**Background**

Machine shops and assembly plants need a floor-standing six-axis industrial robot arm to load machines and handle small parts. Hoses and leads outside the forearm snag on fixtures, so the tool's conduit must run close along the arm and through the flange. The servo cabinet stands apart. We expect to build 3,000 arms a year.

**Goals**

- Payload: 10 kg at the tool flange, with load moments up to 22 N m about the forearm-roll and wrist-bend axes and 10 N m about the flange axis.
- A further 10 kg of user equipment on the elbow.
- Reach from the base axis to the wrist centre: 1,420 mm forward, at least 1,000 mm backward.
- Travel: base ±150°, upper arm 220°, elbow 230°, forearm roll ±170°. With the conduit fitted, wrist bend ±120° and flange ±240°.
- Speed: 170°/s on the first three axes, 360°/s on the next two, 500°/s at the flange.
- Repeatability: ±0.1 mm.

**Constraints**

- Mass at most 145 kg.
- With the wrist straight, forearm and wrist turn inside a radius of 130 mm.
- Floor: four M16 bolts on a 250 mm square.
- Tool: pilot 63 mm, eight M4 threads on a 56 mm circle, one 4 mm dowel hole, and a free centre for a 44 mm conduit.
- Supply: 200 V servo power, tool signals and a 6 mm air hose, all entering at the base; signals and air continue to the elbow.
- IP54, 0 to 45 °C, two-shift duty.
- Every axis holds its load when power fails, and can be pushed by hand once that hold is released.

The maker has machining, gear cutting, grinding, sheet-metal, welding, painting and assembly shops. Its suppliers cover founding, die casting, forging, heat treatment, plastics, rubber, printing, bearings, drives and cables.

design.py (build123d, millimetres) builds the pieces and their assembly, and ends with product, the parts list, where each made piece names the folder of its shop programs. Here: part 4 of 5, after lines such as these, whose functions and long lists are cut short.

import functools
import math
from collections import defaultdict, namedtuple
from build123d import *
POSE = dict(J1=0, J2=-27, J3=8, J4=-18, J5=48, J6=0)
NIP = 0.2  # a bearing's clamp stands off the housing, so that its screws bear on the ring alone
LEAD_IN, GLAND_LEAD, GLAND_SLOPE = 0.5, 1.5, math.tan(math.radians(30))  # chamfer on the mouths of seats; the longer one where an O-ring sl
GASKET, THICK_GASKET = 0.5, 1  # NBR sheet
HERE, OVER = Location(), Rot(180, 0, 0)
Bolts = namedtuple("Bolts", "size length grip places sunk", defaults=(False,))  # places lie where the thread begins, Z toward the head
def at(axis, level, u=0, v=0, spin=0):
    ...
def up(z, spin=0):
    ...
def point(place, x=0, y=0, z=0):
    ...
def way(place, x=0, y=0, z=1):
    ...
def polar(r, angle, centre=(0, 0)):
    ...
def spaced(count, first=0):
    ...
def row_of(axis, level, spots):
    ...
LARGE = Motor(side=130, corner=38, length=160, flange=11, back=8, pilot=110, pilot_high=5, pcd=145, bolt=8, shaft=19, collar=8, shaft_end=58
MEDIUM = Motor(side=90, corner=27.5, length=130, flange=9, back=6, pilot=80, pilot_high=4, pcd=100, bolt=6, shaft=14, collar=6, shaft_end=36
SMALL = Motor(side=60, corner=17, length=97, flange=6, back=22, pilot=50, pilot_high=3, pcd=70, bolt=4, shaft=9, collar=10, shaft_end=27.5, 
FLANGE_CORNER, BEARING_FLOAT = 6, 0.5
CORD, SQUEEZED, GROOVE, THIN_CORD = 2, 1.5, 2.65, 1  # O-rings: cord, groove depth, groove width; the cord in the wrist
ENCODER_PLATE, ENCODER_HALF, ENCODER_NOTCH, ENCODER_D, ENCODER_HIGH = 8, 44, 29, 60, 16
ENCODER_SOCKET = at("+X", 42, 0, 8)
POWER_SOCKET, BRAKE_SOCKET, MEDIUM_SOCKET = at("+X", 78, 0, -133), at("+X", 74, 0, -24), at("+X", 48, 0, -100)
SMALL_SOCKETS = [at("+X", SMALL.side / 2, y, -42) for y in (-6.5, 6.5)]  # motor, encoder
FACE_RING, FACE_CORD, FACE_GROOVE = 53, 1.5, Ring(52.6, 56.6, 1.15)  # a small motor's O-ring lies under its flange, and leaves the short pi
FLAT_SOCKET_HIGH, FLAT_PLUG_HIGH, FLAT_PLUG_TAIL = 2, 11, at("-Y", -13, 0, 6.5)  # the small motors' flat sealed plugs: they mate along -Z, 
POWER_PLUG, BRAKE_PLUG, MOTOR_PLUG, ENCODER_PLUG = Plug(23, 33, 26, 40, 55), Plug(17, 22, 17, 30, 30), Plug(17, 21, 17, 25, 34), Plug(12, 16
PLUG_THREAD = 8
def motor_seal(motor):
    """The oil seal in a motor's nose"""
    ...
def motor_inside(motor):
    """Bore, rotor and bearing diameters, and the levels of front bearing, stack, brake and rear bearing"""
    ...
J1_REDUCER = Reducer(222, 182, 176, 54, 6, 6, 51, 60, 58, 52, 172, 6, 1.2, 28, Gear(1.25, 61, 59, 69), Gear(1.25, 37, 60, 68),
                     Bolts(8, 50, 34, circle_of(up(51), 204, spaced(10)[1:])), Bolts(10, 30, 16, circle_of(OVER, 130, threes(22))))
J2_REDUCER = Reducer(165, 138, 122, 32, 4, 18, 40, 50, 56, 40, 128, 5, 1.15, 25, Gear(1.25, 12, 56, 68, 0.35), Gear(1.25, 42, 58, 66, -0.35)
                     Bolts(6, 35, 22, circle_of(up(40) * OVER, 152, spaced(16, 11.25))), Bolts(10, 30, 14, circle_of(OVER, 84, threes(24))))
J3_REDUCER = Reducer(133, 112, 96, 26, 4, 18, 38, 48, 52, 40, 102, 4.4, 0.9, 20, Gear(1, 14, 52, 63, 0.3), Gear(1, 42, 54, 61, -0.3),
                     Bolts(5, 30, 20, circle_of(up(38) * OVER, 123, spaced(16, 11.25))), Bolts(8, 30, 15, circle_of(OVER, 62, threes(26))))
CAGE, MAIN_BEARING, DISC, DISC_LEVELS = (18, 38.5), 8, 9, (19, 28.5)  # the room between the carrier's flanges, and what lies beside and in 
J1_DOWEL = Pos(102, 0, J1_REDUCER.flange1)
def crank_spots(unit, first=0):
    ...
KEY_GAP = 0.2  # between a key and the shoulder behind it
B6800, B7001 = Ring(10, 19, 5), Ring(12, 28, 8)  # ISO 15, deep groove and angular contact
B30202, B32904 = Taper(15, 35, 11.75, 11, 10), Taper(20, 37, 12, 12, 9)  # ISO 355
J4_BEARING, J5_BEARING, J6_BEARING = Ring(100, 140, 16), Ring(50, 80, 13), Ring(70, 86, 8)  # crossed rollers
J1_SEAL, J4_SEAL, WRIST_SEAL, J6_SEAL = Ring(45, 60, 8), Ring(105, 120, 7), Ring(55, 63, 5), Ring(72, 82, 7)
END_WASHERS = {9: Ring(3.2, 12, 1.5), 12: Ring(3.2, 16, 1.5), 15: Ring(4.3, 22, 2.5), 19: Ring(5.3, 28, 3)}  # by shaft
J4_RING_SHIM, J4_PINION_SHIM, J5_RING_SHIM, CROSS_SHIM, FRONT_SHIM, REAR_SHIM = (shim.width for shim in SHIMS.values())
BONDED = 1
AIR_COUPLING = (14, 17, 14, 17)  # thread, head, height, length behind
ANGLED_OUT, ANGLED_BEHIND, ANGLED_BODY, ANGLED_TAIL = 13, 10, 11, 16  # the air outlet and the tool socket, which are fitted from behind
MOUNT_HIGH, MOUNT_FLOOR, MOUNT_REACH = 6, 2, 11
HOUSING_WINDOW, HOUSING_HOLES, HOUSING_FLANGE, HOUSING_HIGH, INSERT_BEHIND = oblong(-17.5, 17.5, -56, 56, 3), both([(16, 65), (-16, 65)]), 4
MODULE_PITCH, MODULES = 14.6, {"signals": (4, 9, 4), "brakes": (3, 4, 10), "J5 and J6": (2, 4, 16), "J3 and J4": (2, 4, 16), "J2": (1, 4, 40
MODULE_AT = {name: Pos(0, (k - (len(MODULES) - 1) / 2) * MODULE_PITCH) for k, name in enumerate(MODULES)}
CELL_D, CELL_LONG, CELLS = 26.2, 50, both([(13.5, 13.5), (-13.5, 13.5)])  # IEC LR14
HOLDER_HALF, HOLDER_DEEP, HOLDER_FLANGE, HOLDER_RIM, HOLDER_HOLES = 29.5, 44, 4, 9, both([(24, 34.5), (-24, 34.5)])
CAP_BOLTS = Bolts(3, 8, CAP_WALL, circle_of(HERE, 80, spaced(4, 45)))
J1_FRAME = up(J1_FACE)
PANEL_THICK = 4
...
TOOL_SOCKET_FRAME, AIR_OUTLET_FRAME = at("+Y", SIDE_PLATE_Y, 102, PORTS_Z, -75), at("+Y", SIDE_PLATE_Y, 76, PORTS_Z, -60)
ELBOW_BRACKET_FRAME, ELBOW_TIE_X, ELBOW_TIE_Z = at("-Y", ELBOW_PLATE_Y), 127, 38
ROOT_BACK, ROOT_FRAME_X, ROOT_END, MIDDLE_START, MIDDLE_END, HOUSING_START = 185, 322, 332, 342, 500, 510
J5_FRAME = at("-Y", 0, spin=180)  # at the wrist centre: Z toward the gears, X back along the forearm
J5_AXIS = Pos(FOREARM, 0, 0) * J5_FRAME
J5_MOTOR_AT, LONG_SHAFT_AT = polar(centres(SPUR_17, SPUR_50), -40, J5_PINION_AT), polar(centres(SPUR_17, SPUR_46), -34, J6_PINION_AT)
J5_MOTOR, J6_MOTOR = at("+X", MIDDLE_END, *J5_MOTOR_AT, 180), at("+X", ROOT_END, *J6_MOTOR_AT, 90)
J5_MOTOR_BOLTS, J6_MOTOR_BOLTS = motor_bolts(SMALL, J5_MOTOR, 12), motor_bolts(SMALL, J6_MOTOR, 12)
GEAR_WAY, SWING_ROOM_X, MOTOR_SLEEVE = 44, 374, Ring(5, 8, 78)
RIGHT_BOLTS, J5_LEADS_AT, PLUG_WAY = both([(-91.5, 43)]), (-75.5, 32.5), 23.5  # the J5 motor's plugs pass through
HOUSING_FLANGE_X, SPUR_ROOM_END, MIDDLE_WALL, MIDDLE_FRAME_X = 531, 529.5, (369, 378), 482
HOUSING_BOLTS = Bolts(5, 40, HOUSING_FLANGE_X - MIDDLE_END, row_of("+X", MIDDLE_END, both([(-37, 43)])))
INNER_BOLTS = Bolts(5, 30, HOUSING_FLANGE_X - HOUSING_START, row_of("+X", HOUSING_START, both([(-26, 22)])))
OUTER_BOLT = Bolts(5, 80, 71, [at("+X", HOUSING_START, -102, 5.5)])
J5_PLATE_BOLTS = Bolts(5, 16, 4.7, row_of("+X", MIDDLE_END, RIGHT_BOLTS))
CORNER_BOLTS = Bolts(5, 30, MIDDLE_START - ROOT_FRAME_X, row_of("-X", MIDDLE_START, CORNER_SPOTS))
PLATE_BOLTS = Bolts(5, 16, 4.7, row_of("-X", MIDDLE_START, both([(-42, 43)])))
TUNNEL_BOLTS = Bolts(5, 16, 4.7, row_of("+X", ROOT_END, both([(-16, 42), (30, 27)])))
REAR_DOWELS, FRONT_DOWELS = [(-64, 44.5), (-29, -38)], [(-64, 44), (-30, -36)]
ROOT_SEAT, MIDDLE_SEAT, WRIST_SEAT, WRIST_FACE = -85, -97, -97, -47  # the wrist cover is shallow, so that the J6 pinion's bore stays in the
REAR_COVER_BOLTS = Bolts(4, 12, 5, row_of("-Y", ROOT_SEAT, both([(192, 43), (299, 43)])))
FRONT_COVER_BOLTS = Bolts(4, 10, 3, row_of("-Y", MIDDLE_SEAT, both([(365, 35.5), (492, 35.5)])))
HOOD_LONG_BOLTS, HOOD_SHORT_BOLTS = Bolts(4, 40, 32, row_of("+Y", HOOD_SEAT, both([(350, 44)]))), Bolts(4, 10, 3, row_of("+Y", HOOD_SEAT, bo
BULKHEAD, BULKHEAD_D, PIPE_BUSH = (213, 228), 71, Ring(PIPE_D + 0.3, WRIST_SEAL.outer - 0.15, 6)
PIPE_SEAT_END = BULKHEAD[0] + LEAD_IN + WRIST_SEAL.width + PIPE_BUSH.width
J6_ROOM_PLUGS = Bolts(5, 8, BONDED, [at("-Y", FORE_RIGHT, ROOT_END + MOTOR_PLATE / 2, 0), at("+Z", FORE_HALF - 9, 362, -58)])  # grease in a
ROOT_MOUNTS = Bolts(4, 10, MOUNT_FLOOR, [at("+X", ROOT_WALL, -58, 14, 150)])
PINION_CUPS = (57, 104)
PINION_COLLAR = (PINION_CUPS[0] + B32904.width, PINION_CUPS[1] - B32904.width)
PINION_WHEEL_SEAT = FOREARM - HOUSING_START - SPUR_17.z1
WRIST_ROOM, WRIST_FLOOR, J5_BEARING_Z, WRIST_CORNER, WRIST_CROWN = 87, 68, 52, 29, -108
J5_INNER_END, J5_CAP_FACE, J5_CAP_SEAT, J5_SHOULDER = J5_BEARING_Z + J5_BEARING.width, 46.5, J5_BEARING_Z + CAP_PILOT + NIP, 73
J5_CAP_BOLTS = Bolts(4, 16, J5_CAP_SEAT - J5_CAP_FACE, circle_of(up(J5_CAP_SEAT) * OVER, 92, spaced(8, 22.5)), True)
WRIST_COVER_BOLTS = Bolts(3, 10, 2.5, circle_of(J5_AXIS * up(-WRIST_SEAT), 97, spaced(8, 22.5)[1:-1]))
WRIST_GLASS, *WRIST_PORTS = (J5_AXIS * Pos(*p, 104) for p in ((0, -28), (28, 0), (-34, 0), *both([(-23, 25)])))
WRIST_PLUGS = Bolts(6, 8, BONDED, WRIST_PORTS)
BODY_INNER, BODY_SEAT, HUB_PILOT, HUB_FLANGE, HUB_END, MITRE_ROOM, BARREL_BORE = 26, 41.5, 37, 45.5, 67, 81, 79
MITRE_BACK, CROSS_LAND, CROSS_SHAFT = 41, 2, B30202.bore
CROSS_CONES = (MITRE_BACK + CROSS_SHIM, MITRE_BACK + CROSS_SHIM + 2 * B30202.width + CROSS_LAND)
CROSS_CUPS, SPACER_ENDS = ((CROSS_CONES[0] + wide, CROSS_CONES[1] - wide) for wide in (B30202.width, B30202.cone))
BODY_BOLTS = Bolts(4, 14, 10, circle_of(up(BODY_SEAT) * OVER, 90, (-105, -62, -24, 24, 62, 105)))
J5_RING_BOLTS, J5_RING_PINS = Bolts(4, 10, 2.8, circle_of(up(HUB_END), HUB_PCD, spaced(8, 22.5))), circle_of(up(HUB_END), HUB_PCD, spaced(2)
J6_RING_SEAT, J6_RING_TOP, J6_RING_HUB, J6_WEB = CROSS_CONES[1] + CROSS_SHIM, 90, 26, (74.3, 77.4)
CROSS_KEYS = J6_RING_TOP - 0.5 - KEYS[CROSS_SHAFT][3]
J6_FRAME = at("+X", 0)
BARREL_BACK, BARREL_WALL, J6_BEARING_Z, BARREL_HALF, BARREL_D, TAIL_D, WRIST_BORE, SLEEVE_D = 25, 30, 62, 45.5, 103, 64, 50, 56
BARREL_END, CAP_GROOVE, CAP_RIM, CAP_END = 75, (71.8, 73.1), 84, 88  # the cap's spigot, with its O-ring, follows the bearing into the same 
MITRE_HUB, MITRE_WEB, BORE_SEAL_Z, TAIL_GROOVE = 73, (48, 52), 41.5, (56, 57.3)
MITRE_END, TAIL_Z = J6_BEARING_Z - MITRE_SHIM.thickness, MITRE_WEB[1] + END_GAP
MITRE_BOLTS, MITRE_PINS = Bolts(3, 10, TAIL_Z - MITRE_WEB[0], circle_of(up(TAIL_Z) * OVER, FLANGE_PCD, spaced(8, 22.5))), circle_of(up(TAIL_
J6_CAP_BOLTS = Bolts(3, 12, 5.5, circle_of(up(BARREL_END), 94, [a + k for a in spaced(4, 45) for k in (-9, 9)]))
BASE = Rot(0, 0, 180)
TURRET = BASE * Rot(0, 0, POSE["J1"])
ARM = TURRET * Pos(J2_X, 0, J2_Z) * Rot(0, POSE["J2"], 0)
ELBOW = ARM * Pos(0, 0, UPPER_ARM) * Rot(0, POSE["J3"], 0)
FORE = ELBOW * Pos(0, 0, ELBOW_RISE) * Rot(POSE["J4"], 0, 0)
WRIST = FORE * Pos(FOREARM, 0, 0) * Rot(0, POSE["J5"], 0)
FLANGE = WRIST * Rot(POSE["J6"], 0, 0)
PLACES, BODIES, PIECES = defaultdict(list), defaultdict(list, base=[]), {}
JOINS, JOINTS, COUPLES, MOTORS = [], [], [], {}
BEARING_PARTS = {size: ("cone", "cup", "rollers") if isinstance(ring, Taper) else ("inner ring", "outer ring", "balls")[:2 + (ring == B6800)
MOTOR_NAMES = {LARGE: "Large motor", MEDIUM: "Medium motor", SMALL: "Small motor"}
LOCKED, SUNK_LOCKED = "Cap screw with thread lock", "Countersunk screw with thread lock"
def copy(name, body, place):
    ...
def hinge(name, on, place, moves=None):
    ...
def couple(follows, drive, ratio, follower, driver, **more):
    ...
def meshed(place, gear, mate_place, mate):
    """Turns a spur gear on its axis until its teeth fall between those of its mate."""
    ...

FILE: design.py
class Bench:
    """The steps of one sub-assembly. A piece comes along the Z of its place, from as far as travel."""

    def __init__(self, name=None):
        self.name, self.steps = name, []

    def put(self, names, place, travel=0, **more):
        self.steps.append({"put": names, **({"from": way(place, z=travel), "travel": abs(travel)} if travel else {}), **more})
        return names

    def fit(self, name, body, place, travel=0, press=None, along=None):
        (fitted,) = self.put([copy(name, body, place)], along or place, travel)
        if press:
            JOINS.append([fitted, press, "press"])
        return fitted

    def mount(self, other, place, travel, **more):
        self.steps.append({"group": other.name, "steps": other.steps})
        self.put(["@" + other.name], place, travel, **more)

    def screws(self, bolts, body, frame, name=None, aside=None):
        """aside: where, in the frame, screws in a recess are brought in from."""
        name = f"{name or ('Countersunk screw' if bolts.sunk else 'Cap screw')} M{bolts.size}x{bolts.length}"
        PIECES[name] = {"bought": f"{'ISO10642' if bolts.sunk else 'ISO4762'} M{bolts.size}x{bolts.length}", "finish": "blackened steel"}
        ways = defaultdict(list)
        for place in bolts.places:
            ways[tuple(round(v, 3) for v in way(place))].append(frame * place * up(bolts.grip))
        for places in ways.values():
            way_in = {"path": [way(places[0]) * (bolts.length + 6), point(frame, *aside) - frame.position]} if aside else {"travel": bolts.length + 2}
            self.put([copy(name, body, p) for p in places], places[0], **way_in)

    def sealing_bolts(self, bolts, body, frame):
        for place in bolts.places:
            self.fit(f"Bonded seal M{bolts.size}", body, frame * place * up(bolts.grip - BONDED), bolts.length)
        self.screws(bolts, body, frame, "Sealing bolt")

    def earth_screw(self, bolts, body, frame):
        for place in bolts.places:
            self.fit(f"Serrated lock washer M{bolts.size}", body, frame * place, 10)
        self.screws(bolts, body, frame, "Earth screw")

    def o_ring(self, inner, body, place, travel=0, cord=CORD):
        """Laid on a face, or with no travel stretched into a groove."""
        name = f"O-ring {inner:g}x{cord:g}"
        PIECES[name] = {"bought": f"ORING {inner:g}x{cord:g}", "material": "rubber NBR"}
        self.put([copy(name, body, place)], place, travel, **({} if travel else {"in_place": "opened"}))

    def bearing(self, size, place, travel, inner, outer, cage=None):
        """inner and outer: the body that carries that ring, and the copy that it is pressed on or into, if any."""
        rings = [copy(f"{size} bearing {part}", body, place) for part, body in zip(BEARING_PARTS[size], (inner[0], outer[0], cage or outer[0]))]
        JOINS.extend([ring, seat[1], "press"] for ring, seat in zip(rings, (inner, outer)) if seat[1:])
        return self.put(rings, place, travel)

    def keyed_gear(self, teeth, body, place):
        """Key, gear, end washer and screw on a shaft's end, which points along Z."""
        gear, shaft, *_ = SPURS[teeth]
        self.fit(f"Key for {shaft} shaft", body, place * up(KEY_GAP), 12 if shaft == WHEEL_BORE else 3, along=place if shaft == WHEEL_BORE else place * at("+X", 0))
        if gear == SPUR_17:
            bench = Bench(f"{body} gear")
            fitted = bench.fit("Spur gear 17", body, place)
            JOINS.append([bench.fit("Key collar", body, place, -12), fitted, "glue"])
            self.mount(bench, place, 20)
        else:
            fitted = self.fit(f"Spur gear {teeth}", body, place, 20)
        self.end_screw(shaft, 10, body, place * up(gear.z1))
        return fitted

    def end_screw(self, shaft, length, body, place):
        washer = END_WASHERS[shaft]
        self.fit(f"End washer for {shaft} shaft", body, place, 5)
        self.screws(Bolts(int(washer.bore), length, washer.width, [HERE]), body, place, LOCKED)


def bedded(plate, *housings):
    JOINS.extend([plate, f"{housing}-1", "glue"] for housing in housings)


def servo(axis, motor, body, place, shaft, balls=None):
    """A motor on the bench; its rotor stands as shaft does."""
    bench, name, rotor, z = Bench(f"{axis} motor"), MOTOR_NAMES[motor], f"{axis} rotor", motor_inside(motor)[3]
    back = place * up(-motor.length - ENCODER_PLATE) * OVER
    parts = {part: copy(f"{name} {part}", body, place) for part in ("frame", "stator", "brake", "end cover")}
    parts["rotor"] = copy(f"{name} rotor", rotor, shaft)
    parts["encoder"] = copy(f"{name} encoder", body, place if motor == SMALL else back)
    parts["oil seal"] = copy(f"{name} oil seal", body, place * up(motor.pilot_high - motor_seal(motor).width))
    bench.put([*parts.values(), *(copy(f"{name} bearing", balls or body, place * up(level)) for level in (z[1], z[5] + z[1] - z[0] - BEARING_FLOAT))], place)
    if motor != SMALL:
        bench.fit("Encoder cap", body, back, 25)
        bench.screws(CAP_BOLTS, body, back)
    MOTORS[axis] = dict(parts, place=place, back=back, body=body)
    return bench


def mount_servo(bench, motor_bench, motor, body, frame, place, bolts, travel):
    inner, cord, deep = (FACE_RING, FACE_CORD, FACE_GROOVE.width) if motor == SMALL else (motor.pilot, CORD, SQUEEZED)
    bench.o_ring(inner, body, frame * place * OVER * up(-deep / 2), 20, cord)
    bench.mount(motor_bench, frame * place, -travel)
    bench.screws(bolts, body, frame, aside=(0, motor.length, 0) if motor == MEDIUM else None)


def mount_wrist_motor(bench, motor_bench, place, bolts):
    places, long = sorted(bolts.places, key=lambda p: p.position.Y), MOTOR_SLEEVE.width
    mount_servo(bench, motor_bench, SMALL, "forearm", FORE, place, bolts._replace(places=places[:2]), 35)
    for inner in places[2:]:
        bench.fit("Motor screw sleeve", "forearm", FORE * inner * up(bolts.grip), SMALL.length)
    bench.screws(Bolts(bolts.size, bolts.length + long, bolts.grip + long, places[2:]), "forearm", FORE)


def reducer(axis, unit, frame, sense, carrier_body, case_body):
    """A reducer on the bench; sense is 1 if the case turns about Z as the axis does. Gives the bench and the place of the gear that drives it."""
    bench, name, turn = Bench(f"{axis} reducer"), f"{axis} reducer", sense * POSE[axis]
    case, throw = frame * Rot(0, 0, turn), unit.pins * turn
    parts = [copy(f"{name} case", case_body, case), copy(f"{name} carrier", carrier_body, frame), copy(f"{name} lip seal", case_body, case * up(CAGE[0] - MAIN_BEARING - 3.9))]
    parts += [copy(f"{name} main bearing", case_body, case * up(z)) for z in (CAGE[0] - MAIN_BEARING, CAGE[1])]
    cranks = [frame * Pos(*p) * Rot(0, 0, throw) for p in crank_spots(unit)]
    sun = meshed(frame, unit.sun, cranks[0], unit.planet)
    for k, place in enumerate(cranks, 1):
        crank = f"{axis} crank {k}"
        parts += [copy(f"{name} crank", crank, place), copy(f"{name} crank gear", crank, meshed(place, unit.planet, sun, unit.sun))]
        hinge(crank, carrier_body, place * up(CAGE[0]))
    couple(f"{axis} crank 1", axis, sense * unit.pins, f"{name} disc-1", parts[0], unit=True)
    for k, z in enumerate(DISC_LEVELS):
        disc, place = f"{axis} disc {k + 1}", frame * Pos(*polar(unit.throw, throw + 180 * k)) * up(z, 180 * k)
        parts.append(copy(f"{name} disc", disc, place))
        hinge(disc, f"{axis} crank 1", cranks[0] * Pos(*polar(unit.throw, 180 * k), z))
        couple(disc, axis, -sense * unit.pins, parts[-1], parts[0], unit=True)
    bench.put(parts, frame)
    bench.o_ring(unit.spigot - 3, case_body, case * up(unit.flange1 + 3 + GROOVE / 2))
    bench.o_ring(unit.carrier - 11 - CORD, carrier_body, frame * up(SQUEEZED / 2), -10)
    return bench, sun


def first_stage(axis, joint, gear, ratio):
    """A reducer's input gear meshes with its three crank gears."""
    couple(joint, f"{axis} crank 1", ratio, gear, f"{axis} reducer crank gear-1")
    for k in (2, 3):
        couple(f"{axis} crank {k}", joint, 1 / ratio, f"{axis} reducer crank gear-{k}", gear)


def coaxial_drive(bench, axis, spec, unit, body, frame, motor_place, bolts, sun):
    """The J2 or J3 motor, whose input gear passes through the carrier."""
    motor, rotor = spec.motor, f"{axis} rotor"
    shaft = sun * up(unit.sun.z0 - spec.gear.z0)
    drive = servo(axis, motor, body, frame * motor_place, shaft)
    drive.fit(f"Key for {motor.shaft} shaft", rotor, shaft * up(motor.collar + KEY_GAP), 10, along=shaft * at("+X", 0))
    gear = drive.fit(f"{axis} input gear", rotor, shaft, 60)
    drive.screws(Bolts(motor.screw, spec.screw, spec.gear.z1 - motor.shaft_end, [up(motor.shaft_end)]), rotor, shaft, LOCKED)
    hinge(rotor, body, shaft)
    first_stage(axis, rotor, gear, -unit.planet.teeth / unit.sun.teeth)
    mount_servo(bench, drive, motor, body, frame, motor_place, bolts, 130)


def screwed_in(h, place):
    return dict(lead=lead(h), at=place.position)


for name, on, moves, place in (("J1", "base", "turret", TURRET * up(245)), ("J2", "turret", "upper arm", ARM * at("+Y", -62)), ("J3", "upper arm", "elbow", ELBOW * at("+Y", -88)),
                               ("J4", "elbow", "forearm", FORE * at("+X", 159)), ("J5", "forearm", "wrist", WRIST * at("+Y", -58)), ("J6", "wrist", "flange", FLANGE * at("+X", 66))):
    hinge(name, on, place, moves)

# ---------------------------------------------------------------- J1
line = Bench()
line.fit("Base", "base", BASE)
J1 = BASE * J1_FRAME
bench, sun = reducer("J1", J1_REDUCER, J1, 1, "base", "turret")
tube = Bench("cable tube")
tube.fit("Cable tube", "base", J1)
tube.o_ring(J1_REDUCER.bore - 3, "base", J1 * up(TUBE_GROOVE + GROOVE / 2))
bench.mount(tube, J1, -125)
bench.screws(TUBE_BOLTS, "base", J1)
bench.fit("Dowel 8x20", "turret", TURRET * J1_FRAME * J1_DOWEL * up(-10), 15, "J1 reducer case-1")
line.mount(bench, J1, 30)
line.screws(J1_REDUCER.carrier_bolts, "base", J1)
bench = Bench("centre gear")
centre_gear = bench.fit("Centre gear", "centre gear", sun)
for z, travel, outer in zip(CENTRE_SEATS, (-15, 15), ("base", "turret")):  # their outer rings slide into carrier and turret
    bench.bearing("6811", J1 * up(z), travel, ("centre gear", centre_gear), [outer])
line.mount(bench, J1, 80)
hinge("centre gear", "turret", sun * up(75))
first_stage("J1", "centre gear", centre_gear, -J1_REDUCER.planet.teeth / J1_REDUCER.sun.teeth - 1 / J1_REDUCER.pins)  # counted against the turret, which turns too
bench = Bench("turret")
bench.fit("Turret", "turret", TURRET)
bench.fit("J1 lip seal", "turret", TURRET * up(J1_SEAL_Z + J1_SEAL.width) * OVER, 70, "Turret-1")
line.mount(bench, TURRET, 80)
for place in BUSH_FRAMES:
    JOINS.append([line.fit("Tube bush", "base", J1 * place, -35), "Cable tube-1", "snap"])
line.screws(J1_CASE_BOLTS._replace(places=J1_CASE_BOLTS.places[:1] + J1_CASE_BOLTS.places[3:]), "turret", TURRET)
line.sealing_bolts(J1_CASE_BOLTS._replace(grip=J1_CASE_BOLTS.grip + BONDED, places=J1_CASE_BOLTS.places[1:3]), "turret", TURRET)  # their heads lie in the grease under the motor
shaft = meshed(TURRET * J1_MOTOR, J1_PINION, sun, J1_WHEEL)
bench = servo("J1", LARGE, "turret", TURRET * J1_MOTOR, shaft)
bench.fit("Key for 19 shaft", "J1 rotor", shaft * up(LARGE.collar + KEY_GAP), 10, along=shaft * at("+X", 0))
pinion = bench.fit("J1 pinion", "J1 rotor", shaft, 60)
bench.end_screw(LARGE.shaft, 20, "J1 rotor", shaft * up(J1_PINION.z1))
hinge("J1 rotor", "turret", shaft)
couple("J1 rotor", "centre gear", J1_WHEEL.teeth / J1_PINION.teeth, pinion, centre_gear)
mount_servo(line, bench, LARGE, "turret", TURRET, J1_MOTOR, J1_MOTOR_BOLTS, 80)
for place in J2_STOPS:
    line.fit("J2 stop buffer", "turret", TURRET * place, 20)
line.sealing_bolts(TURRET_PLUGS, "turret", TURRET)
for place in TURRET_MOUNTS.places:
    line.fit("Tie mount", "turret", TURRET * place, 10)
line.screws(TURRET_MOUNTS, "turret", TURRET)
line.fit("Cable guide", "turret", TURRET * GUIDE_FRAME, 30, along=TURRET)
line.screws(GUIDE_BOLTS, "turret", TURRET, LOCKED)
line.fit("Shoulder tie plate", "turret", TURRET * SHOULDER_PLATE_FRAME, 10)
line.screws(SHOULDER_PLATE_BOLTS, "turret", TURRET)

# ---------------------------------------------------------------- J2 and the upper arm
arm = Bench("upper arm")
arm.fit("Upper arm", "upper arm", ARM)
bench, j2_sun = reducer("J2", J2_REDUCER, TURRET * J2_FRAME, -1, "turret", "upper arm")
arm.mount(bench, ARM * J2_CASE_FRAME, -70)
arm.screws(J2_REDUCER.case_bolts, "upper arm", ARM * J2_CASE_FRAME)
bench, j3_sun = reducer("J3", J3_REDUCER, ELBOW * J3_FRAME, 1, "elbow", "upper arm")
arm.mount(bench, ARM * J3_CASE_FRAME, -70)
arm.screws(J3_REDUCER.case_bolts, "upper arm", ARM * J3_CASE_FRAME)
arm.sealing_bolts(ARM_PLUGS, "upper arm", ARM)
arm.earth_screw(ARM_EARTH, "upper arm", ARM)
for place in TIE_PLATE_FRAMES:
    arm.fit("Arm tie plate", "upper arm", ARM * place, 10)
for place in STANDOFFS.places:
    arm.fit("Standoff", "upper arm", ARM * place * up(STANDOFFS.grip), 12)
line.mount(arm, TURRET * J2_FRAME, 60)
line.screws(J2_REDUCER.carrier_bolts, "turret", TURRET * J2_FRAME)
coaxial_drive(line, "J2", J2_INPUT, J2_REDUCER, "turret", TURRET, J2_MOTOR, J2_MOTOR_BOLTS, j2_sun)

# ---------------------------------------------------------------- the elbow with J4, and J3
elbow = Bench("elbow")
J4, J4_OUT = ELBOW * J4_FRAME, ELBOW * J4_FRAME * Rot(0, 0, POSE["J4"])
elbow.fit("Elbow housing", "elbow", ELBOW)
elbow.bearing("J4", J4 * up(J4_BEARING_X), -95, ["forearm"], ["elbow"])
elbow.fit("J4 clamp ring", "elbow", J4, -80)
elbow.screws(J4_CLAMP_BOLTS, "elbow", J4, LOCKED)
bench = Bench("J4 spindle")
bench.fit("J4 spindle", "forearm", J4_OUT)
ring = bench.fit("J4 hypoid ring", "forearm", J4_OUT, 55)
bench.screws(J4_RING_BOLTS, "forearm", J4_OUT, LOCKED)
bench.fit("J4 ring shim", "forearm", J4_OUT * up(J4_BEARING_X - J4_RING_SHIM), 15)
elbow.mount(bench, J4, -90)
elbow.fit("J4 lip seal", "elbow", J4 * up(ELBOW_NOSE - 0.5) * OVER, -12, "Elbow housing-1")
elbow.o_ring(J4_BEARING.bore - 5, "forearm", J4_OUT * up(SPINDLE_END + SQUEEZED / 2), 30)
elbow.fit("J4 output ring", "forearm", J4_OUT, 30)
elbow.screws(OUTPUT_BOLTS, "forearm", J4_OUT)
elbow.fit("Dowel 4x12", "forearm", J4_OUT * ROOT_DOWEL * up(-6), 12, "J4 output ring-1")
place = J4 * pinion_frame(J4_HYPOID) * Rot(0, 0, ratio_of(J4_HYPOID) * POSE["J4"])
bench = Bench("J4 pinion")
pinion = bench.fit("J4 hypoid pinion", "J4 pinion", place)
bench.bearing("32904", place * up(J4_UPPER_SEAT + B32904.width) * OVER, 55, ("J4 pinion", pinion), ["elbow"])
bench.fit("Key for 12 shaft", "J4 pinion", place * up(J4_WHEEL_SEAT + 2), 10, along=place * at("+X", 0))
wheel = bench.fit("Spur gear 66", "J4 pinion", place * up(J4_WHEEL_SEAT + SPUR_66.z1) * OVER, -25, pinion)
bench.fit("J4 pinion shim", "J4 pinion", place * up(J4_LOWER_SEAT - J4_PINION_SHIM), 12)
bench.bearing("7001", place * up(J4_LOWER_SEAT), 12, ("J4 pinion", pinion), ["elbow"])
elbow.mount(bench, place, 92, **screwed_in(J4_HYPOID, place))
hinge("J4 pinion", "elbow", place * up(J4_WHEEL_SEAT))
couple("J4 pinion", "J4", ratio_of(J4_HYPOID), pinion, ring)
for dowel in J4_PLATE_DOWELS:
    elbow.fit("Dowel 4x12", "elbow", ELBOW * dowel * up(-6.5), 12, "Elbow housing-1")
bedded(elbow.fit("J4 motor plate", "elbow", ELBOW, -20), "Elbow housing")
elbow.screws(J4_PLATE_BOLTS, "elbow", ELBOW)
shaft = meshed(ELBOW * J4_MOTOR, SPUR_24, place, SPUR_66)
bench = servo("J4", SMALL, "elbow", ELBOW * J4_MOTOR, shaft)
gear = bench.keyed_gear(24, "J4 rotor", shaft * up(SMALL.collar))
hinge("J4 rotor", "elbow", shaft)
couple("J4 rotor", "J4 pinion", SPUR_66.teeth / SPUR_24.teeth, gear, wheel)
mount_servo(elbow, bench, SMALL, "elbow", ELBOW, J4_MOTOR, J4_MOTOR_BOLTS, 35)
bench = Bench("J4 rear cover")
bench.fit("J4 rear cover", "elbow", J4)
bench.fit("J4 lip seal", "elbow", J4 * up(97.5), 10, "J4 rear cover-1")
bench.fit("Grommet", "elbow", J4 * J4_COVER_ENTRY.at, 16)
bench.fit("Tie mount", "elbow", J4 * ROOM_MOUNTS.places[0], 25)
bench.screws(ROOM_MOUNTS, "elbow", J4)
bench.o_ring(GEAR_ROOM - 3, "elbow", J4 * up(99.5 + GROOVE / 2))
elbow.mount(bench, J4, -30)
elbow.screws(J4_COVER_BOLTS, "elbow", J4)
bench = Bench("lead entry")
bedded(bench.fit("Lead entry plate", "elbow", J4 * ENTRY_PLATE_FRAME), "Elbow housing")
bench.fit("Plate grommet", "elbow", J4 * ENTRY_PLATE_FRAME * up(ENTRY_THICK), 6)
elbow.mount(bench, J4 * ENTRY_PLATE_FRAME, 8)
elbow.screws(ENTRY_BOLTS, "elbow", J4)
elbow.fit("Sight glass", "elbow", ELBOW * SIGHT_GLASS_AT, 12)
elbow.sealing_bolts(ELBOW_PLUGS, "elbow", ELBOW)
for place in J3_STOPS:
    elbow.fit("J3 stop buffer", "elbow", ELBOW * place, 20)
elbow.fit("Elbow cable bracket", "elbow", ELBOW * ELBOW_BRACKET_FRAME, 10)
elbow.screws(ELBOW_BRACKET_BOLTS, "elbow", ELBOW)
for mounts in (ELBOW_MOUNTS, PORTS_MOUNTS):
    elbow.fit("Tie mount", "elbow", ELBOW * mounts.places[0], 10)
    elbow.screws(mounts, "elbow", ELBOW)
line.mount(elbow, ELBOW * J3_FRAME, -60)
line.fit("J3 washer ring", "elbow", ELBOW * J3_FRAME * OVER * up(J3_FLOOR), 110)
line.screws(J3_REDUCER.carrier_bolts, "elbow", ELBOW * J3_FRAME, LOCKED)
coaxial_drive(line, "J3", J3_INPUT, J3_REDUCER, "elbow", ELBOW, J3_MOTOR, J3_MOTOR_BOLTS, j3_sun)

# ---------------------------------------------------------------- the wrist's gearbox
J5, J5_OUT, J6, J6_OUT = FORE * J5_AXIS, WRIST * J5_FRAME, WRIST * J6_FRAME, FLANGE * J6_FRAME
CROSS = J5_OUT * Rot(0, 0, -POSE["J6"])
gearbox = Bench("wrist gearbox")
gearbox.fit("Wrist housing", "forearm", FORE)
gearbox.bearing("J5", J5 * up(J5_BEARING_Z), -20, ["wrist"], ["forearm"])
gearbox.o_ring(J5_BEARING.outer, "forearm", J5 * up(J5_CAP_SEAT - NIP + SQUEEZED / 4), -10, THIN_CORD)
bench = Bench("J5 cap")
bench.fit("J5 bearing cap", "forearm", J5)
bench.fit("Wrist lip seal", "forearm", J5 * up(J5_CAP_FACE), 10, "J5 bearing cap-1")
gearbox.mount(bench, J5, -10)
gearbox.screws(J5_CAP_BOLTS, "forearm", J5, SUNK_LOCKED)
bench = Bench("J5 hub")
mitre_shaft = bench.fit("Mitre gear shaft", "cross shaft", CROSS)
bench.fit("Cross shaft shim", "cross shaft", CROSS * up(MITRE_BACK), 50)
bench.bearing("30202", J5 * up(CROSS_CONES[0]), 50, ("cross shaft", mitre_shaft), ["wrist"])
bench.fit("Cone spacer", "cross shaft", CROSS, 40)
bench.fit("J5 hub", "wrist", J5_OUT, 55)
bench.bearing("30202", J5 * up(CROSS_CONES[1]) * OVER, -40, ("cross shaft", mitre_shaft), ["wrist"])
gearbox.mount(bench, J5, -45)
gearbox.fit("J5 ring shim", "wrist", J5_OUT * up(J5_INNER_END), 35)
gearbox.fit("J5 hub shim", "wrist", J5_OUT * up(HUB_END), 35)
j5_ring = gearbox.fit("J5 hypoid ring", "wrist", J5_OUT, 35)
for place in J5_RING_PINS:
    gearbox.fit("Spring pin 3x10", "wrist", J5_OUT * place * up(-5.8), 12, "J5 hub-1")
gearbox.screws(J5_RING_BOLTS, "wrist", J5_OUT, LOCKED)
gearbox.fit("Cross shaft shim", "cross shaft", CROSS * up(CROSS_CONES[1]), 30)
for spin in spaced(2):
    gearbox.fit("Key for 15 shaft", "cross shaft", CROSS * up(CROSS_KEYS, spin), 25)
j6_ring = gearbox.fit("J6 hypoid ring", "cross shaft", CROSS, 30, mitre_shaft)
gearbox.end_screw(CROSS_SHAFT, 12, "cross shaft", CROSS * up(J6_RING_TOP))

# The J6 drive passes through the J5 axis, so each of its shafts in the forearm turns by a share for J5 and a share for J6.
pinions, wheels = {}, {}
for axis, h, wheel, ring_turn, rollers in (("J5", J5_HYPOID, SPUR_50, -POSE["J5"], None), ("J6", J6_HYPOID, SPUR_46, -POSE["J5"] - POSE["J6"], "J6 pinion, J5 share")):
    place = pinions[axis] = J5 * pinion_frame(h) * Rot(0, 0, ratio_of(h) * ring_turn)
    bench = Bench(f"{axis} pinion")
    pinion = bench.fit(f"{axis} hypoid pinion", f"{axis} pinion", place)
    for seat in (up(PINION_COLLAR[0]) * OVER, up(PINION_COLLAR[1])):
        bench.bearing("32904", place * seat, 60, (f"{axis} pinion", pinion), ["forearm"], rollers)
    gearbox.fit("Pinion front shim", "forearm", place * up(PINION_CUPS[0] - FRONT_SHIM), 75)
    gearbox.mount(bench, place, 120, **screwed_in(h, place))
    gearbox.fit("Pinion rear shim", "forearm", place * up(PINION_CUPS[1]), 30)
    gearbox.fit("Circlip", "forearm", place * up(PINION_CUPS[1] + REAR_SHIM), 30)
    wheels[axis] = gearbox.keyed_gear(wheel.teeth, f"{axis} pinion", place * up(PINION_WHEEL_SEAT))

# ---------------------------------------------------------------- the wrist body with J6
wrist = Bench("wrist")
wrist.fit("Wrist body", "wrist", WRIST)
bench = Bench("seal sleeve")
sleeve = bench.fit("Seal sleeve", "wrist", J6, press="Wrist body-1")
JOINS.append([bench.fit("Wear ring", "wrist", J6, -25), sleeve, "snap"])
wrist.mount(bench, J6, 50)
bench = Bench("flange")
bench.fit("Tool flange", "flange", J6_OUT)
JOINS.append([bench.fit("Conduit cuff", "flange", J6_OUT, -50), "Tool flange-1", "snap"])
bench.bearing("J6", J6 * up(J6_BEARING_Z), -20, ["flange"], ["wrist"])
bench.fit("Mitre shim", "flange", J6_OUT * up(MITRE_END), -12)
bench.o_ring(TAIL_D - SQUEEZED, "flange", J6_OUT * up(sum(TAIL_GROOVE) / 2), cord=THIN_CORD)
mitre_ring = bench.fit("Mitre gear ring", "flange", J6_OUT, -15)
for place in MITRE_PINS:
    bench.fit("Spring pin 3x10", "flange", J6_OUT * place * up(-5.8), 12, "Tool flange-1")
bench.screws(MITRE_BOLTS, "flange", J6_OUT, LOCKED)
bench.fit("Wrist lip seal", "flange", J6_OUT * up(BORE_SEAL_Z) * OVER, 15, mitre_ring)
wrist.mount(bench, J6, 45)
bench = Bench("J6 cap")
bench.fit("J6 bearing cap", "wrist", J6)
bench.fit("J6 lip seal", "wrist", J6 * up(CAP_END) * OVER, -10, "J6 bearing cap-1")
bench.o_ring(J6_BEARING.outer - SQUEEZED, "wrist", J6 * up(sum(CAP_GROOVE) / 2), cord=THIN_CORD)
wrist.mount(bench, J6, 35)
wrist.screws(J6_CAP_BOLTS, "wrist", J6, LOCKED)
hinge("cross shaft", "wrist", CROSS * up(sum(CROSS_CUPS) / 2))
couple("cross shaft", "J6", -1, mitre_shaft, mitre_ring)

# ---------------------------------------------------------------- the forearm, from the J5 motor back; then the gearbox and the wrist body
LONG = meshed(FORE * at("+X", 0, *LONG_SHAFT_AT), SPUR_17, pinions["J6"], SPUR_46)
fore = Bench("forearm")
bedded(fore.fit("J5 motor plate", "forearm", FORE), "Forearm middle", "Wrist housing")
for place in row_of("+X", MIDDLE_END - 5, FRONT_DOWELS):
    fore.fit("Dowel 4x20", "forearm", FORE * place, -20, "J5 motor plate-1")
fore.bearing("6800", LONG * up(HOUSING_START - B6800.width), 10, ["J6 shaft"], ("forearm", "J5 motor plate-1"), "J6 shaft, J5 share")
fore.fit("Shaft lip seal", "forearm", LONG * up(MIDDLE_END), -10, "J5 motor plate-1")
fore.fit("J6 drive shaft", "J6 shaft", LONG, -30)
front_gear = fore.keyed_gear(17, "J6 shaft", LONG * up(HOUSING_START))
j5_shaft = meshed(FORE * J5_MOTOR, SPUR_17, pinions["J5"], SPUR_50)
bench = servo("J5", SMALL, "forearm", FORE * J5_MOTOR, j5_shaft)
j5_gear = bench.keyed_gear(17, "J5 rotor", j5_shaft * up(SMALL.collar))
mount_wrist_motor(fore, bench, J5_MOTOR, J5_MOTOR_BOLTS)
fore.fit("Forearm middle", "forearm", FORE, -160, along=LONG)
fore.screws(J5_PLATE_BOLTS, "forearm", FORE)
fore.fit("Shaft lip seal", "forearm", LONG * up(MIDDLE_WALL[1]) * OVER, 40, "Forearm middle-1")
fore.bearing("6800", LONG * up(MIDDLE_WALL[0]), -35, ["J6 shaft"], ["forearm"], "J6 shaft, J5 share")
rear_gear = fore.keyed_gear(23, "J6 shaft", LONG * up(MIDDLE_WALL[0]) * OVER)
bench = Bench("J6 motor plate")
bedded(bench.fit("J6 motor plate", "forearm", FORE), "Forearm middle", "Forearm root")
for place in row_of("+X", ROOT_END - 5, REAR_DOWELS):
    bench.fit("Dowel 4x20", "forearm", FORE * place, -20, "J6 motor plate-1")
fore.mount(bench, LONG, -20)

fore.screws(PLATE_BOLTS, "forearm", FORE)
fore.sealing_bolts(J6_ROOM_PLUGS, "forearm", FORE)
j6_shaft = meshed(FORE * J6_MOTOR, SPUR_25, LONG, SPUR_23)
bench = servo("J6", SMALL, "forearm", FORE * J6_MOTOR, j6_shaft, "J6 rotor, J5 share")
j6_gear = bench.keyed_gear(25, "J6 rotor", j6_shaft * up(SMALL.collar))
mount_wrist_motor(fore, bench, J6_MOTOR, J6_MOTOR_BOLTS)
bench = Bench("forearm root")
bench.fit("Forearm root", "forearm", FORE)
bench.fit("Pipe bush", "forearm", FORE * at("-X", PIPE_SEAT_END), 50)
bench.fit("Wrist lip seal", "forearm", FORE * at("+X", BULKHEAD[0] + LEAD_IN), -45, "Forearm root-1")
bench.fit("Tie mount", "forearm", FORE * ROOT_MOUNTS.places[0], 140)
bench.screws(ROOT_MOUNTS, "forearm", FORE, aside=(0, -60, 0))
fore.mount(bench, LONG, -115)
fore.screws(TUNNEL_BOLTS, "forearm", FORE, aside=(0, 80, 0))
fore.screws(CORNER_BOLTS, "forearm", FORE)
fore.fit("Conduit hood", "forearm", FORE, 20, along=FORE * at("+Y", 0))
fore.screws(HOOD_LONG_BOLTS, "forearm", FORE)
fore.screws(HOOD_SHORT_BOLTS, "forearm", FORE)
fore.mount(gearbox, LONG, 30)
for bolts in (HOUSING_BOLTS, INNER_BOLTS, OUTER_BOLT):  # driven straight from the front, before cover and wrist body go on
    fore.screws(bolts, "forearm", FORE)
fore.o_ring(WRIST_ROOM + 1, "forearm", J5 * up(0.575 - WRIST_SEAT), 10, 1.5)
fore.fit("Wrist cover", "forearm", FORE, 15, along=J5)
fore.screws(WRIST_COVER_BOLTS, "forearm", FORE)
fore.sealing_bolts(WRIST_PLUGS, "forearm", FORE)
fore.fit("Flat sight glass", "forearm", FORE * WRIST_GLASS, 12)
fore.o_ring(MITRE_ROOM, "wrist", J5_OUT * up(BODY_SEAT - SQUEEZED / 4), -15, THIN_CORD)
fore.mount(wrist, J5, -20)
fore.screws(BODY_BOLTS, "wrist", J5_OUT, LOCKED)
line.mount(fore, J4, 20)
line.screws(ROOT_BOLTS, "forearm", J4_OUT)
JOINS.append([line.fit("Cable funnel", "forearm", J4_OUT, -70), "J4 spindle-1", "snap"])

hinge("J5 pinion", "forearm", pinions["J5"] * up(sum(PINION_CUPS) / 2))
couple("J5 pinion", "J5", -ratio_of(J5_HYPOID), "J5 hypoid pinion-1", j5_ring)
hinge("J5 rotor", "forearm", j5_shaft)
couple("J5 rotor", "J5 pinion", SPUR_50.teeth / SPUR_17.teeth, j5_gear, wheels["J5"])
for name, place, drives, ratio, between in (
        ("J6 pinion", pinions["J6"] * up(sum(PINION_CUPS) / 2), ("J5", "cross shaft"), ratio_of(J6_HYPOID), ("J6 hypoid pinion-1", j6_ring)),
        ("J6 shaft", LONG * up(435), ("J6 pinion, J5 share", "J6 pinion"), SPUR_46.teeth / SPUR_17.teeth, (front_gear, wheels["J6"])),
        ("J6 rotor", j6_shaft, ("J6 shaft, J5 share", "J6 shaft"), -SPUR_23.teeth / SPUR_25.teeth, (j6_gear, rear_gear))):
    share = f"{name}, J5 share"
    hinge(share, "forearm", place)
    hinge(name, share, place)
    couple(share, drives[0], -ratio if drives[0] == "J5" else ratio, *between)
    couple(name, drives[1], ratio, *between)

# ---------------------------------------------------------------- connectors, harness and covers
line.earth_screw(EARTH_BOLT, "base", BASE)
line.fit("Panel gasket", "base", BASE * PANEL_FRAME * up(-THICK_GASKET), 10)
JOINS.append([line.fit("Rating plate", "base", BASE * RATING_PLATE_FRAME, 20), "Base-1", "glue"])

PLUGS = {}
for end, name, plug, socket, frame, toward in (
        ("m1", "Power plug", POWER_PLUG, POWER_SOCKET, TURRET, (0, -1, -2)), ("b1", "Brake plug", BRAKE_PLUG, BRAKE_SOCKET, TURRET, (0, -3, -1)), ("e1", "Encoder plug", ENCODER_PLUG, ENCODER_SOCKET, TURRET, (0, -1, 0)),
        ("b2", "Brake plug", BRAKE_PLUG, BRAKE_SOCKET, TURRET, (0, 1, 0)), ("m2", "Power plug", POWER_PLUG, POWER_SOCKET, TURRET, (-1, -2, 0)), ("e2", "Encoder plug", ENCODER_PLUG, ENCODER_SOCKET, TURRET, (-1, 0, 0)),
        ("m3", "Motor plug", MOTOR_PLUG, MEDIUM_SOCKET, ELBOW, (0, -1, 1)), ("e3", "Encoder plug", ENCODER_PLUG, ENCODER_SOCKET, ELBOW, (0, -1, 3))):
    motor = MOTORS[f"J{end[1]}"]
    seat = motor["back" if plug == ENCODER_PLUG else "place"] * socket
    place = Location(Plane(seat.position, way(frame, *toward), way(seat)))
    way_in = {"path": [way(place) * (PLUG_THREAD + 0.2), way(frame, *toward) * 40, way(frame, 1, 0, 0) * 150]} if end == "b2" else {"travel": PLUG_THREAD + 0.2}
    PLUGS[end] = (*line.put([copy(name, motor["body"], place)], place, **way_in), place * at("+X", plug.tail, 0, plug.reach))
for n in "456":
    motor = MOTORS[f"J{n}"]
    for end, name, socket in zip("me", ("Small motor plug", "Small encoder plug"), SMALL_SOCKETS):
        place = motor["place"] * socket
        lift = way(place) * (FLAT_SOCKET_HIGH + 0.2)
        path = {"4": [lift, way(ELBOW, 0, 0, -1) * 90], "5": [way(place) * 25], "6": [lift, way(FORE, 0, -1, 0) * 60]}[n]
        PLUGS[end + n] = (*line.put([copy(name, motor["body"], place)], place, path=path), place * FLAT_PLUG_TAIL)
        JOINS.append([PLUGS[end + n][0], motor["frame"], "snap"])
HARNESS_AFTER = PLUGS["e6"][0]
for place in BUSH_FRAMES:  # each sponge is opened at its slit, laid round the harness and tucked into its groove
    line.put([copy("Cable sponge", "base", J1 * place * up(SPONGE_Z))], place, in_place="opened")

# The panel is wired while it stands before the base, and then shuts it.
bench = Bench("connector panel")
bench.fit("Connector panel", "base", BASE * PANEL_FRAME)
bench.put([copy(f"Base connector {part}", "base", BASE * CONNECTOR_FRAME) for part in ("housing", "insert")], BASE * CONNECTOR_FRAME, 20)
bench.screws(CONNECTOR_BOLTS, "base", BASE)
bench.fit("Battery holder", "base", BASE * HOLDER_FRAME, 50)
bench.screws(HOLDER_BOLTS, "base", BASE)
bench.fit("Air coupling", "base", BASE * AIR_INLET_FRAME, 25)
bench.fit("Lock nut M14", "base", BASE * AIR_INLET_FRAME * up(-PANEL_THICK) * OVER, 18)
bench.fit("Base cable bracket", "base", BASE * BASE_BRACKET_FRAME, 15)
bench.screws(BASE_BRACKET_BOLTS, "base", BASE)
bench.earth_screw(PANEL_EARTH, "base", BASE)
line.mount(bench, BASE * PANEL_FRAME, 80)
line.screws(PANEL_BOLTS, "base", BASE)
line.fit("Bottom gasket", "base", BASE * BOTTOM_FRAME, 15)
line.fit("Bottom cover", "base", BASE * BOTTOM_FRAME * up(THICK_GASKET), 15)
line.screws(BOTTOM_BOLTS, "base", BASE)
bench = Bench("side plate")
bench.fit("Elbow side plate", "elbow", ELBOW * SIDE_PLATE_FRAME)
for name, nut, place in (("Tool socket", "Lock nut M16", TOOL_SOCKET_FRAME), ("Air outlet", "Lock nut M14", AIR_OUTLET_FRAME)):
    bench.fit(name, "elbow", ELBOW * place, -25)
    bench.fit(nut, "elbow", ELBOW * place * up(BRACKET_THICK), 18)
line.mount(bench, ELBOW, -60)
line.screws(SIDE_PLATE_BOLTS, "elbow", ELBOW, LOCKED)
line.fit("Arm cable cover", "upper arm", ARM * ARM_COVER_FRAME, 30)
line.screws(ARM_COVER_BOLTS, "upper arm", ARM, LOCKED)
line.fit("Lid gasket", "elbow", J4 * up(LID_SEAT - GASKET), -10)
line.fit("Cable room lid", "elbow", J4 * up(COVER_BACK), -10)
line.screws(LID_BOLTS, "elbow", J4)
bench = Bench("centre pipe")
JOINS.append([bench.fit("Pipe flange", "elbow", J4), bench.fit("Centre pipe", "elbow", J4, 15), "glue"])
line.mount(bench, J4, -185)  # the bond cures while the bush centres the pipe
bedded("Pipe flange-1", "Cable room lid")
line.screws(PIPE_BOLTS, "elbow", J4)
JOINS.append([line.fit("Cover end gasket", "forearm", FORE * at("-X", ROOT_FRAME_X), 30, along=FORE * at("-Y", 0)), "Forearm root-1", "glue"])
for name, seat, bolts in (("Rear", ROOT_SEAT, REAR_COVER_BOLTS), ("Front", MIDDLE_SEAT, FRONT_COVER_BOLTS)):
    line.fit(f"{name} cover gasket", "forearm", FORE * at("-Y", seat), 30)
    line.fit(f"{name} motor cover", "forearm", FORE, 30, along=FORE * at("-Y", 0))
    line.screws(bolts, "forearm", FORE)
for k, cell in enumerate(CELLS):
    line.fit("Cell", "base", BASE * HOLDER_FRAME * Pos(*cell, HOLDER_RIM - CELL_LONG / 2) * Rot(180 * k, 0, 0), 55, along=BASE * HOLDER_FRAME)
line.fit("Battery lid", "base", BASE * HOLDER_FRAME, 10)
line.screws(Bolts(4, 12, 4, [HOLDER_FRAME * up(HOLDER_RIM)]), "base", BASE)


# ================================================================ wiring
# The controller stands in its own cabinet; all rails come from it through the base connector, and its stop button cuts the amplifier and drops the brakes.
#   Motors: 200 V three-phase from the six-axis servo amplifier; J1 and J2 7 A (21 in peaks) on 40 A modules, J3 4.5 A (13.5) and J4 to J6 2.5 A (7.5) on 16 A modules.
#   Earth: a core to each motor and one to the upper arm, from a splice that leads to the connector's leading earth contact and to the panel. The base has a screw for the site's lead.
#   Brakes: 90 V DC, 0.3 A each, from the amplifier's brake outputs, on a module of their own.
#   Encoders: 5 V 0.15 A and a twisted data pair each, screened. The four cells feed all six with 6 V through their holder's fuse and two splices, also with the controller unplugged.
#   Screens: each drain wire runs from its encoder plug, for J5 and J6 by a pin of the elbow's pair, to a splice in the base. That is bonded to the panel and goes on to the cabinet by a signal pin.
#   Tool: 24 V 1 A, three inputs and three outputs to the tool socket, and air through a 6 mm hose.
# The arm's and the forearm's harness part at two plug pairs in the elbow's cable room. Both are made and tested with their motors' plugs on, but for J3's;
# the other contacts are crimped on the bench, threaded through, and then snap into their modules and housings.
def hold(tie, frame, place, along):
    return {**({"tie": tie} if tie else {}), "at": point(frame, *place), "along": way(frame, *along)}


def tie_mount(number, place, middle=5):
    return hold(f"Tie mount-{number}", place, (MOUNT_REACH, 0, MOUNT_HIGH + middle), (1, 0, 0))


def cable_end(on, by, place, **more):
    return {"on": on, "by": by, "at": place.position, "out": way(place), **more}


def through(frame, *places):
    return [point(frame, *place) for place in places]


def sleeved(*via):
    return {"via": list(via), "cover": "sleeve"}


def loose_end(by, place, along):
    return {"by": by, "at": point(BASE, *place), "along": way(BASE, *along)}


def motor_wires(n, near, brake, far):
    """Phases, earth and brake of one motor. near: the three phases' pins and the earth's; brake: its two; far: all six."""
    awg, amps = MOTOR_WIRES[n]
    cores = [*((f"{phase}{n}", awg, colour, amps) for phase, colour in zip("UVW", ("red", "white", "black"))), ("PE", awg, "green-yellow", 0), (f"BK{n}", 24, "brown", 0.3), (f"BKN{n}", 24, "blue", 0.3)]
    return [[net, a, b, f"AWG{size} {colour} PTFE flex 600 V", load] for (net, size, colour, load), a, b in zip(cores, near + brake, far)]


def encoder_cores(n):
    return ("+5V", "red", 0.15), ("0V", "black", 0.15), ("+6V", "orange", 0.01), (f"RD{n}", "white", 0.02), (f"RDN{n}", "blue", 0.02), ("SCREEN", "grey", 0)


def encoder_cable(n, mm2, d, near, near_pin, far, far_pin):
    return {"kind": f"5x{mm2} screened robot cable", "d": d, "from": near, "to": far, "cores": [[net, str(near_pin + k), str(far_pin + k), *core] for k, (net, *core) in enumerate(encoder_cores(n))]}


def pins(end, first, count):
    return [f"{end}.{first + k}" for k in range(count)]


BUNDLE = 10.5  # from a tie's tongue to the middle of the bundle
MOTOR_WIRES = {1: (16, 7), 2: (16, 7), 3: (18, 4.5), 4: (20, 2.5), 5: (20, 2.5), 6: (20, 2.5)}  # AWG, amps
INSERT_BACK = BASE * CONNECTOR_FRAME * up(-INSERT_BEHIND)
ENDS = {**{name: cable_end("Base connector housing-1", f"heavy-duty {rows * contacts}", INSERT_BACK * MODULE_AT[name] * OVER, drawn="Base connector insert-1", amps=amps, fitted_in_place=True, keyed="by place and label")
           for name, (rows, contacts, amps) in MODULES.items()},
        "frame earth": cable_end("Base connector insert-1", "ferrule", INSERT_BACK * Pos(0, 48) * OVER),
        "panel earth": cable_end("Earth screw M5x8-2", "ring M5", BASE * PANEL_EARTH.places[0] * at("+Y", 0), row=way(BASE, 1, 0, 0)),
        "earth splice": loose_end("splice", (-78, -8, 130), (0, 0, 1)),
        "jackets": loose_end("strip", (-66, -CONNECTOR_AT[0], 88), (-4, 0, 1)),
        "6 V splice": loose_end("splice", (-84, -4, 84), (0, 0.5, 1)),
        "0 V splice": loose_end("splice", (-84, -10, 104), (0, 0.5, 1)),
        "screen splice": loose_end("splice", (-80, -60, 92), (0, -0.5, -1)),
        "screen earth": cable_end("Earth screw M5x8-3", "ring M5", BASE * PANEL_EARTH.places[1] * at("-Y", 0), row=way(BASE, 1, 0, 0)),
        "cells": cable_end("Battery holder-1", "spade 4.8", BASE * HOLDER_FRAME * Pos(12, 0, -HOLDER_DEEP) * OVER, pitch=8, row=[0, 0, 1]),
        "earth": cable_end("Earth screw M5x8-1", "ring M5", ARM * ARM_EARTH.places[0] * at("+Y", 0), row=way(ARM, 0, -1, 0)),
        "air in": cable_end("Air coupling-1", "fitting", BASE * AIR_INLET_FRAME * up(-AIR_COUPLING[3]) * OVER),
        "air out": cable_end("Air outlet-1", "fitting", ELBOW * AIR_OUTLET_FRAME * at("+X", ANGLED_TAIL, 0, -ANGLED_BEHIND)),
        "tool": cable_end("Tool socket-1", "lead", ELBOW * TOOL_SOCKET_FRAME * at("+X", ANGLED_TAIL, 0, -ANGLED_BEHIND))}
FORE_ENDS = {}
PLUG_KINDS = {"Power plug": ("M23 4", "reach and label"), "Brake plug": ("M17 6", "reach and label"), "Motor plug": ("M17 6", "reach and label"), "Encoder plug": ("M12 8", "reach and label"),
              "Small motor plug": ("push-pull 6", "its wider socket"), "Small encoder plug": ("push-pull 8", "its longer socket")}
for end, (plug, place) in PLUGS.items():
    by, key = PLUG_KINDS[plug.split("-")[0]]
    (FORE_ENDS if end[1] in "56" else ENDS)[end] = cable_end(MOTORS[f"J{end[1]}"]["encoder" if plug.startswith("Encoder") else "frame"], by, place, drawn=plug, keyed=f"by {key}")
for end, by, r, angle, z in (("wrist motors", "Mini-Fit 2x6", 44, 35, 81), ("wrist encoders", "Micro-Fit 2x6", 55, 72, 87)):
    place = J4 * Rot(0, 0, angle) * Pos(r, 0, z)
    for ends, other, side in ((ENDS, "Forearm", -1), (FORE_ENDS, "Arm", 1)):
        ends[end] = {"body": "elbow", "by": by, "at": place.position, "out": way(place, 0, side, 0), "row": way(place, 1, 0, 0), "mates": f"{other}.{end}", "fitted_in_place": True}
for end in ("m3", "e3"):  # their leads pass the elbow's web
    ENDS[end]["fitted_in_place"] = True
HOLDS = {
    "J1 below": hold("Base cable bracket-1", BASE, (-40, -CONNECTOR_AT[0], 85), (1, 0, 0)),
    "J1 above": hold("Cable guide-1", TURRET, (GUIDE_FRONT - BRACKET_THICK - BUNDLE, 0, GUIDE_Z + GUIDE_TIE), (0, 0, 1)),
    "guide": hold("Cable guide-1", TURRET, (GUIDE_REAR - BUNDLE, GUIDE_Y + 36, GUIDE_Z + 60), (0, 0, -1)),
    "J1 plugs": hold(None, TURRET, (-108, 25, 378), (0, 1, 0.5)),
    "J2 leads": tie_mount(1, TURRET * TURRET_MOUNTS.places[0]),
    "table": tie_mount(2, TURRET * TURRET_MOUNTS.places[1], BUNDLE - 1),
    "J2 plugs": hold(None, TURRET, (85, 36, 342), (1, 1, 0)),
    "J2 below": hold("Shoulder tie plate-1", TURRET * SHOULDER_PLATE_FRAME, (48, 0, BRACKET_THICK + BUNDLE - 1), (1, 0, 0)),
    "J2 above": hold("Arm tie plate-1", ARM * TIE_PLATE_FRAMES[0], (TIE_PLATE_LONG - 10, 0, BRACKET_THICK + BUNDLE - 1), (-1, 0, 0)),
    "arm": hold(None, ARM, (0, ARM_OUTER_Y - BRACKET_THICK - BUNDLE + 1, 345), (0, 0, 1)),
    "J3 below": hold("Arm tie plate-2", ARM * TIE_PLATE_FRAMES[1], (TIE_PLATE_LONG - 10, 0, BRACKET_THICK + BUNDLE - 1), (1, 0, 0)),
    "J3 above": hold("Elbow cable bracket-1", ELBOW, (ELBOW_TIE_X + BUNDLE - 1, -78, ELBOW_TIE_Z), (0, 1, 0)),
    "J3 plugs": hold(None, ELBOW, (-62, 5, 53), (-1, 1, 0)),
    "J4 plugs": hold(None, ELBOW, (96, -30, -34), (-0.4, 1, 0)),
    "J4 entry": tie_mount(4, ELBOW * ELBOW_MOUNTS.places[0]),
    "ports": tie_mount(5, ELBOW * PORTS_MOUNTS.places[0]),
    "cable room": hold(None, J4, (42, -10, 82), (0.2, 1, 0)),
}
FORE_HOLDS = {
    "J4 behind": tie_mount(3, J4 * ROOM_MOUNTS.places[0]),
    "J4 ahead": tie_mount(6, FORE * ROOT_MOUNTS.places[0]),
    "J5 plugs": hold(None, FORE, (404, -89, 26), (1, -0.4, -0.4)),
}

RUNS = [
    *([name, 76 + 12 * k, "J1 below"] for k, name in enumerate(list(MODULES)[1:])), ["signals", 24, "jackets"], ["jackets", 27, "J1 below"], ["6 V splice", 45, "jackets"], ["0 V splice", 45, "jackets"],
    ["screen splice", 40, "jackets"], ["screen earth", 29, "screen splice"], ["earth splice", 80, "J1 below"], ["frame earth", 63, "earth splice"], ["panel earth", 51, "earth splice"],
    ["cells", 110, "J1 below"], ["air in", 165, *through(BASE, (-35, 25, 140), (-70, -10, 105)), "J1 below"],
    ["J1 below", 502, *through(BASE, (8, -20, 88), (0, 0, 130), (0, 0, 215), (0, 0, 335)), "J1 above"],  # bare and greased through J1, so that each wire and cable twists by itself
    sleeved("J1 above", 265, *through(TURRET, (-46, -20, 548)), "guide"),  # the bow stands so high to give J1 its length for twisting
    sleeved("guide", 100, *through(TURRET, (-104, -15, 368)), "J1 plugs"), sleeved("J1 plugs", 90, "m1"), sleeved("J1 plugs", 50, "b1"), ["J1 plugs", 200, *through(TURRET, (-95, 45, 440), (-70, 35, 515)), "e1"],
    sleeved("guide", 120, *through(TURRET, (-102, -36, 370), (-88, -20, 353)), "J2 leads", 156, *through(TURRET, (-22, 26, 348), (12, 28, 348), (60, 24, 343)), "J2 plugs"),
    sleeved("J2 plugs", 65, "m2"), sleeved("J2 plugs", 90, *through(TURRET, (130, 66, 352)), "b2"), ["J2 plugs", 170, *through(TURRET, (88, 100, 355), (88, 155, 380)), "e2"],
    sleeved("guide", 125, *through(TURRET, (-99, -42, 370), (-78, -48, 354)), "table", 115, "J2 below", 410, *through(TURRET, (125, -215, 350), (155, -235, 440)), "J2 above", 201.5, "arm", 201.5, "J3 below",
            335, *through(ELBOW, (30, -215, 45), (120, -170, 42)), "J3 above"), ["arm", 75, "earth"],
    sleeved("J3 above", 255, *through(ELBOW, (115, -22, 46), (52, -11, 52), (-30, -11, 53)), "J3 plugs"), sleeved("J3 plugs", 60, "m3"), ["J3 plugs", 120, *through(ELBOW, (-66, 65, 62)), "e3"],
    sleeved("J3 above", 115, *through(ELBOW, (130, -38, 8)), "J4 plugs"), sleeved("J4 plugs", 52, "m4"), ["J4 plugs", 51, "e4"],
    ["J3 above", 96, "ports"], ["ports", 140, *through(ELBOW, (134, 62, 22), (115, 79, -6)), "tool"], ["ports", 149, *through(ELBOW, (128, 68, 31), (101, 79, -2)), "air out"],
    sleeved("J3 above", 205, *through(ELBOW, (148, -38, 56), (142, -58, 78), (112, -75, 76)), "J4 entry", 105, *through(J4, (*polar(90, LEAD_ANGLE), 87.5), (*polar(66, LEAD_ANGLE), 86)), "cable room"),
    ["cable room", 28, "wrist motors"], ["cable room", 70, *through(J4, (*polar(61, 35), 88)), "wrist encoders"],
]
FORE_RUNS = [
    ["wrist motors", 90, *through(J4, (*polar(50, 75), 79)), "J4 behind"], ["wrist encoders", 61, "J4 behind"],
    sleeved("J4 behind", 345, *through(J4, (*polar(58, 190), 81), (*polar(54, 240), 82), (*polar(44, 290), 95), (*polar(38, 320), 122)), *through(FORE, (160, -20, -27), (195, -33, -8), (210, -50, 9)), "J4 ahead"),
    sleeved("J4 ahead", 86, *through(FORE, (235, -80, 30)), "m6"), ["J4 ahead", 84, *through(FORE, (235, -86, 22)), "e6"],
    sleeved("J4 ahead", 220, *through(FORE, (235, -84, 26), (290, -84, 24), (ROOT_END, *J5_LEADS_AT), (MIDDLE_WALL[1], *J5_LEADS_AT)), "J5 plugs"), sleeved("J5 plugs", 46, "m5"), ["J5 plugs", 53, "e5"],
]
WIRES = [["+6V", "cells.1", "6 V splice.1", "AWG22 red", 0.06], ["0V", "cells.2", "0 V splice.1", "AWG22 black", 0.06], ["0V", "signals.19", "0 V splice.1", "AWG22 black", 0.9],
         ["SCREEN", "screen earth.1", "screen splice.1", "AWG18 grey", 0], ["SCREEN", "signals.20", "screen splice.1", "AWG22 grey", 0],
         ["PE", "frame earth.1", "earth splice.1", "AWG14 green-yellow", 0], ["PE", "panel earth.1", "earth splice.1", "AWG14 green-yellow", 0], ["PE", "earth splice.1", "earth.1", "AWG16 green-yellow PTFE flex", 0]]
CABLES, FORE_WIRES, FORE_CABLES = [], [], []
for n, module in enumerate(("J1", "J2", "J3 and J4", "J3 and J4", "J5 and J6", "J5 and J6"), 1):
    motor_pins, encoder_end = pins(f"m{n}", 1, 4) + (pins(f"b{n}", 1, 2) if n < 3 else pins(f"m{n}", 5, 2)), (f"e{n}", 1)
    if n > 4:
        pair_pins, pair_end = pins("wrist motors", 6 * (n - 5) + 1, 6), ("wrist encoders", 6 * (n - 5) + 1)  # each cable's sixth pin takes its screen
        FORE_WIRES += motor_wires(n, pair_pins[:4], pair_pins[4:], motor_pins)
        FORE_CABLES.append(encoder_cable(n, 0.08, 2.7, *pair_end, *encoder_end))  # finer, for the loop that rolls round the centre pipe
        motor_pins, encoder_end = pair_pins, pair_end
    WIRES += motor_wires(n, [*pins(module, 5 if n in (4, 6) else 1, 3), "earth splice.1"], pins("brakes", 2 * n - 1, 2), motor_pins)
    CABLES.append(encoder_cable(n, 0.14, 3.8, "jackets", 6 * n - 5, *encoder_end))
    supply, *data = pins("signals", 3 * n - 2, 3)
    WIRES += [[net, core, pin, f"0.14 mm2 {colour}", amps] for (net, colour, amps), core, pin in zip(encoder_cores(n), pins("jackets", 6 * n - 5, 6), (supply, "0 V splice.1", "6 V splice.1", *data, "screen splice.1"))]
cores = (("+24V", "red", 1), ("0V tool", "black", 1), *((f"{kind}{k % 3 + 1}", colour, 0.1) for k, (kind, colour) in enumerate(zip("IIIOOO", ("white", "brown", "green", "yellow", "grey", "pink")))))
CABLES += [{"kind": "8x0.14 robot cable", "d": 4.4, "from": "signals", "to": "tool", "cores": [[net, str(27 + pin), str(pin), *core] for pin, (net, *core) in enumerate(cores, 1)]},
           {"kind": "black PU hose 6x4", "d": 6, "from": "air in", "to": "air out"}]
HARNESSES = [{"name": "Arm", "after": HARNESS_AFTER, "ends": ENDS, "holds": HOLDS, "runs": RUNS, "wires": WIRES, "cables": CABLES},
             {"name": "Forearm", "after": HARNESS_AFTER, "ends": FORE_ENDS, "holds": FORE_HOLDS, "runs": FORE_RUNS, "wires": FORE_WIRES, "cables": FORE_CABLES}]
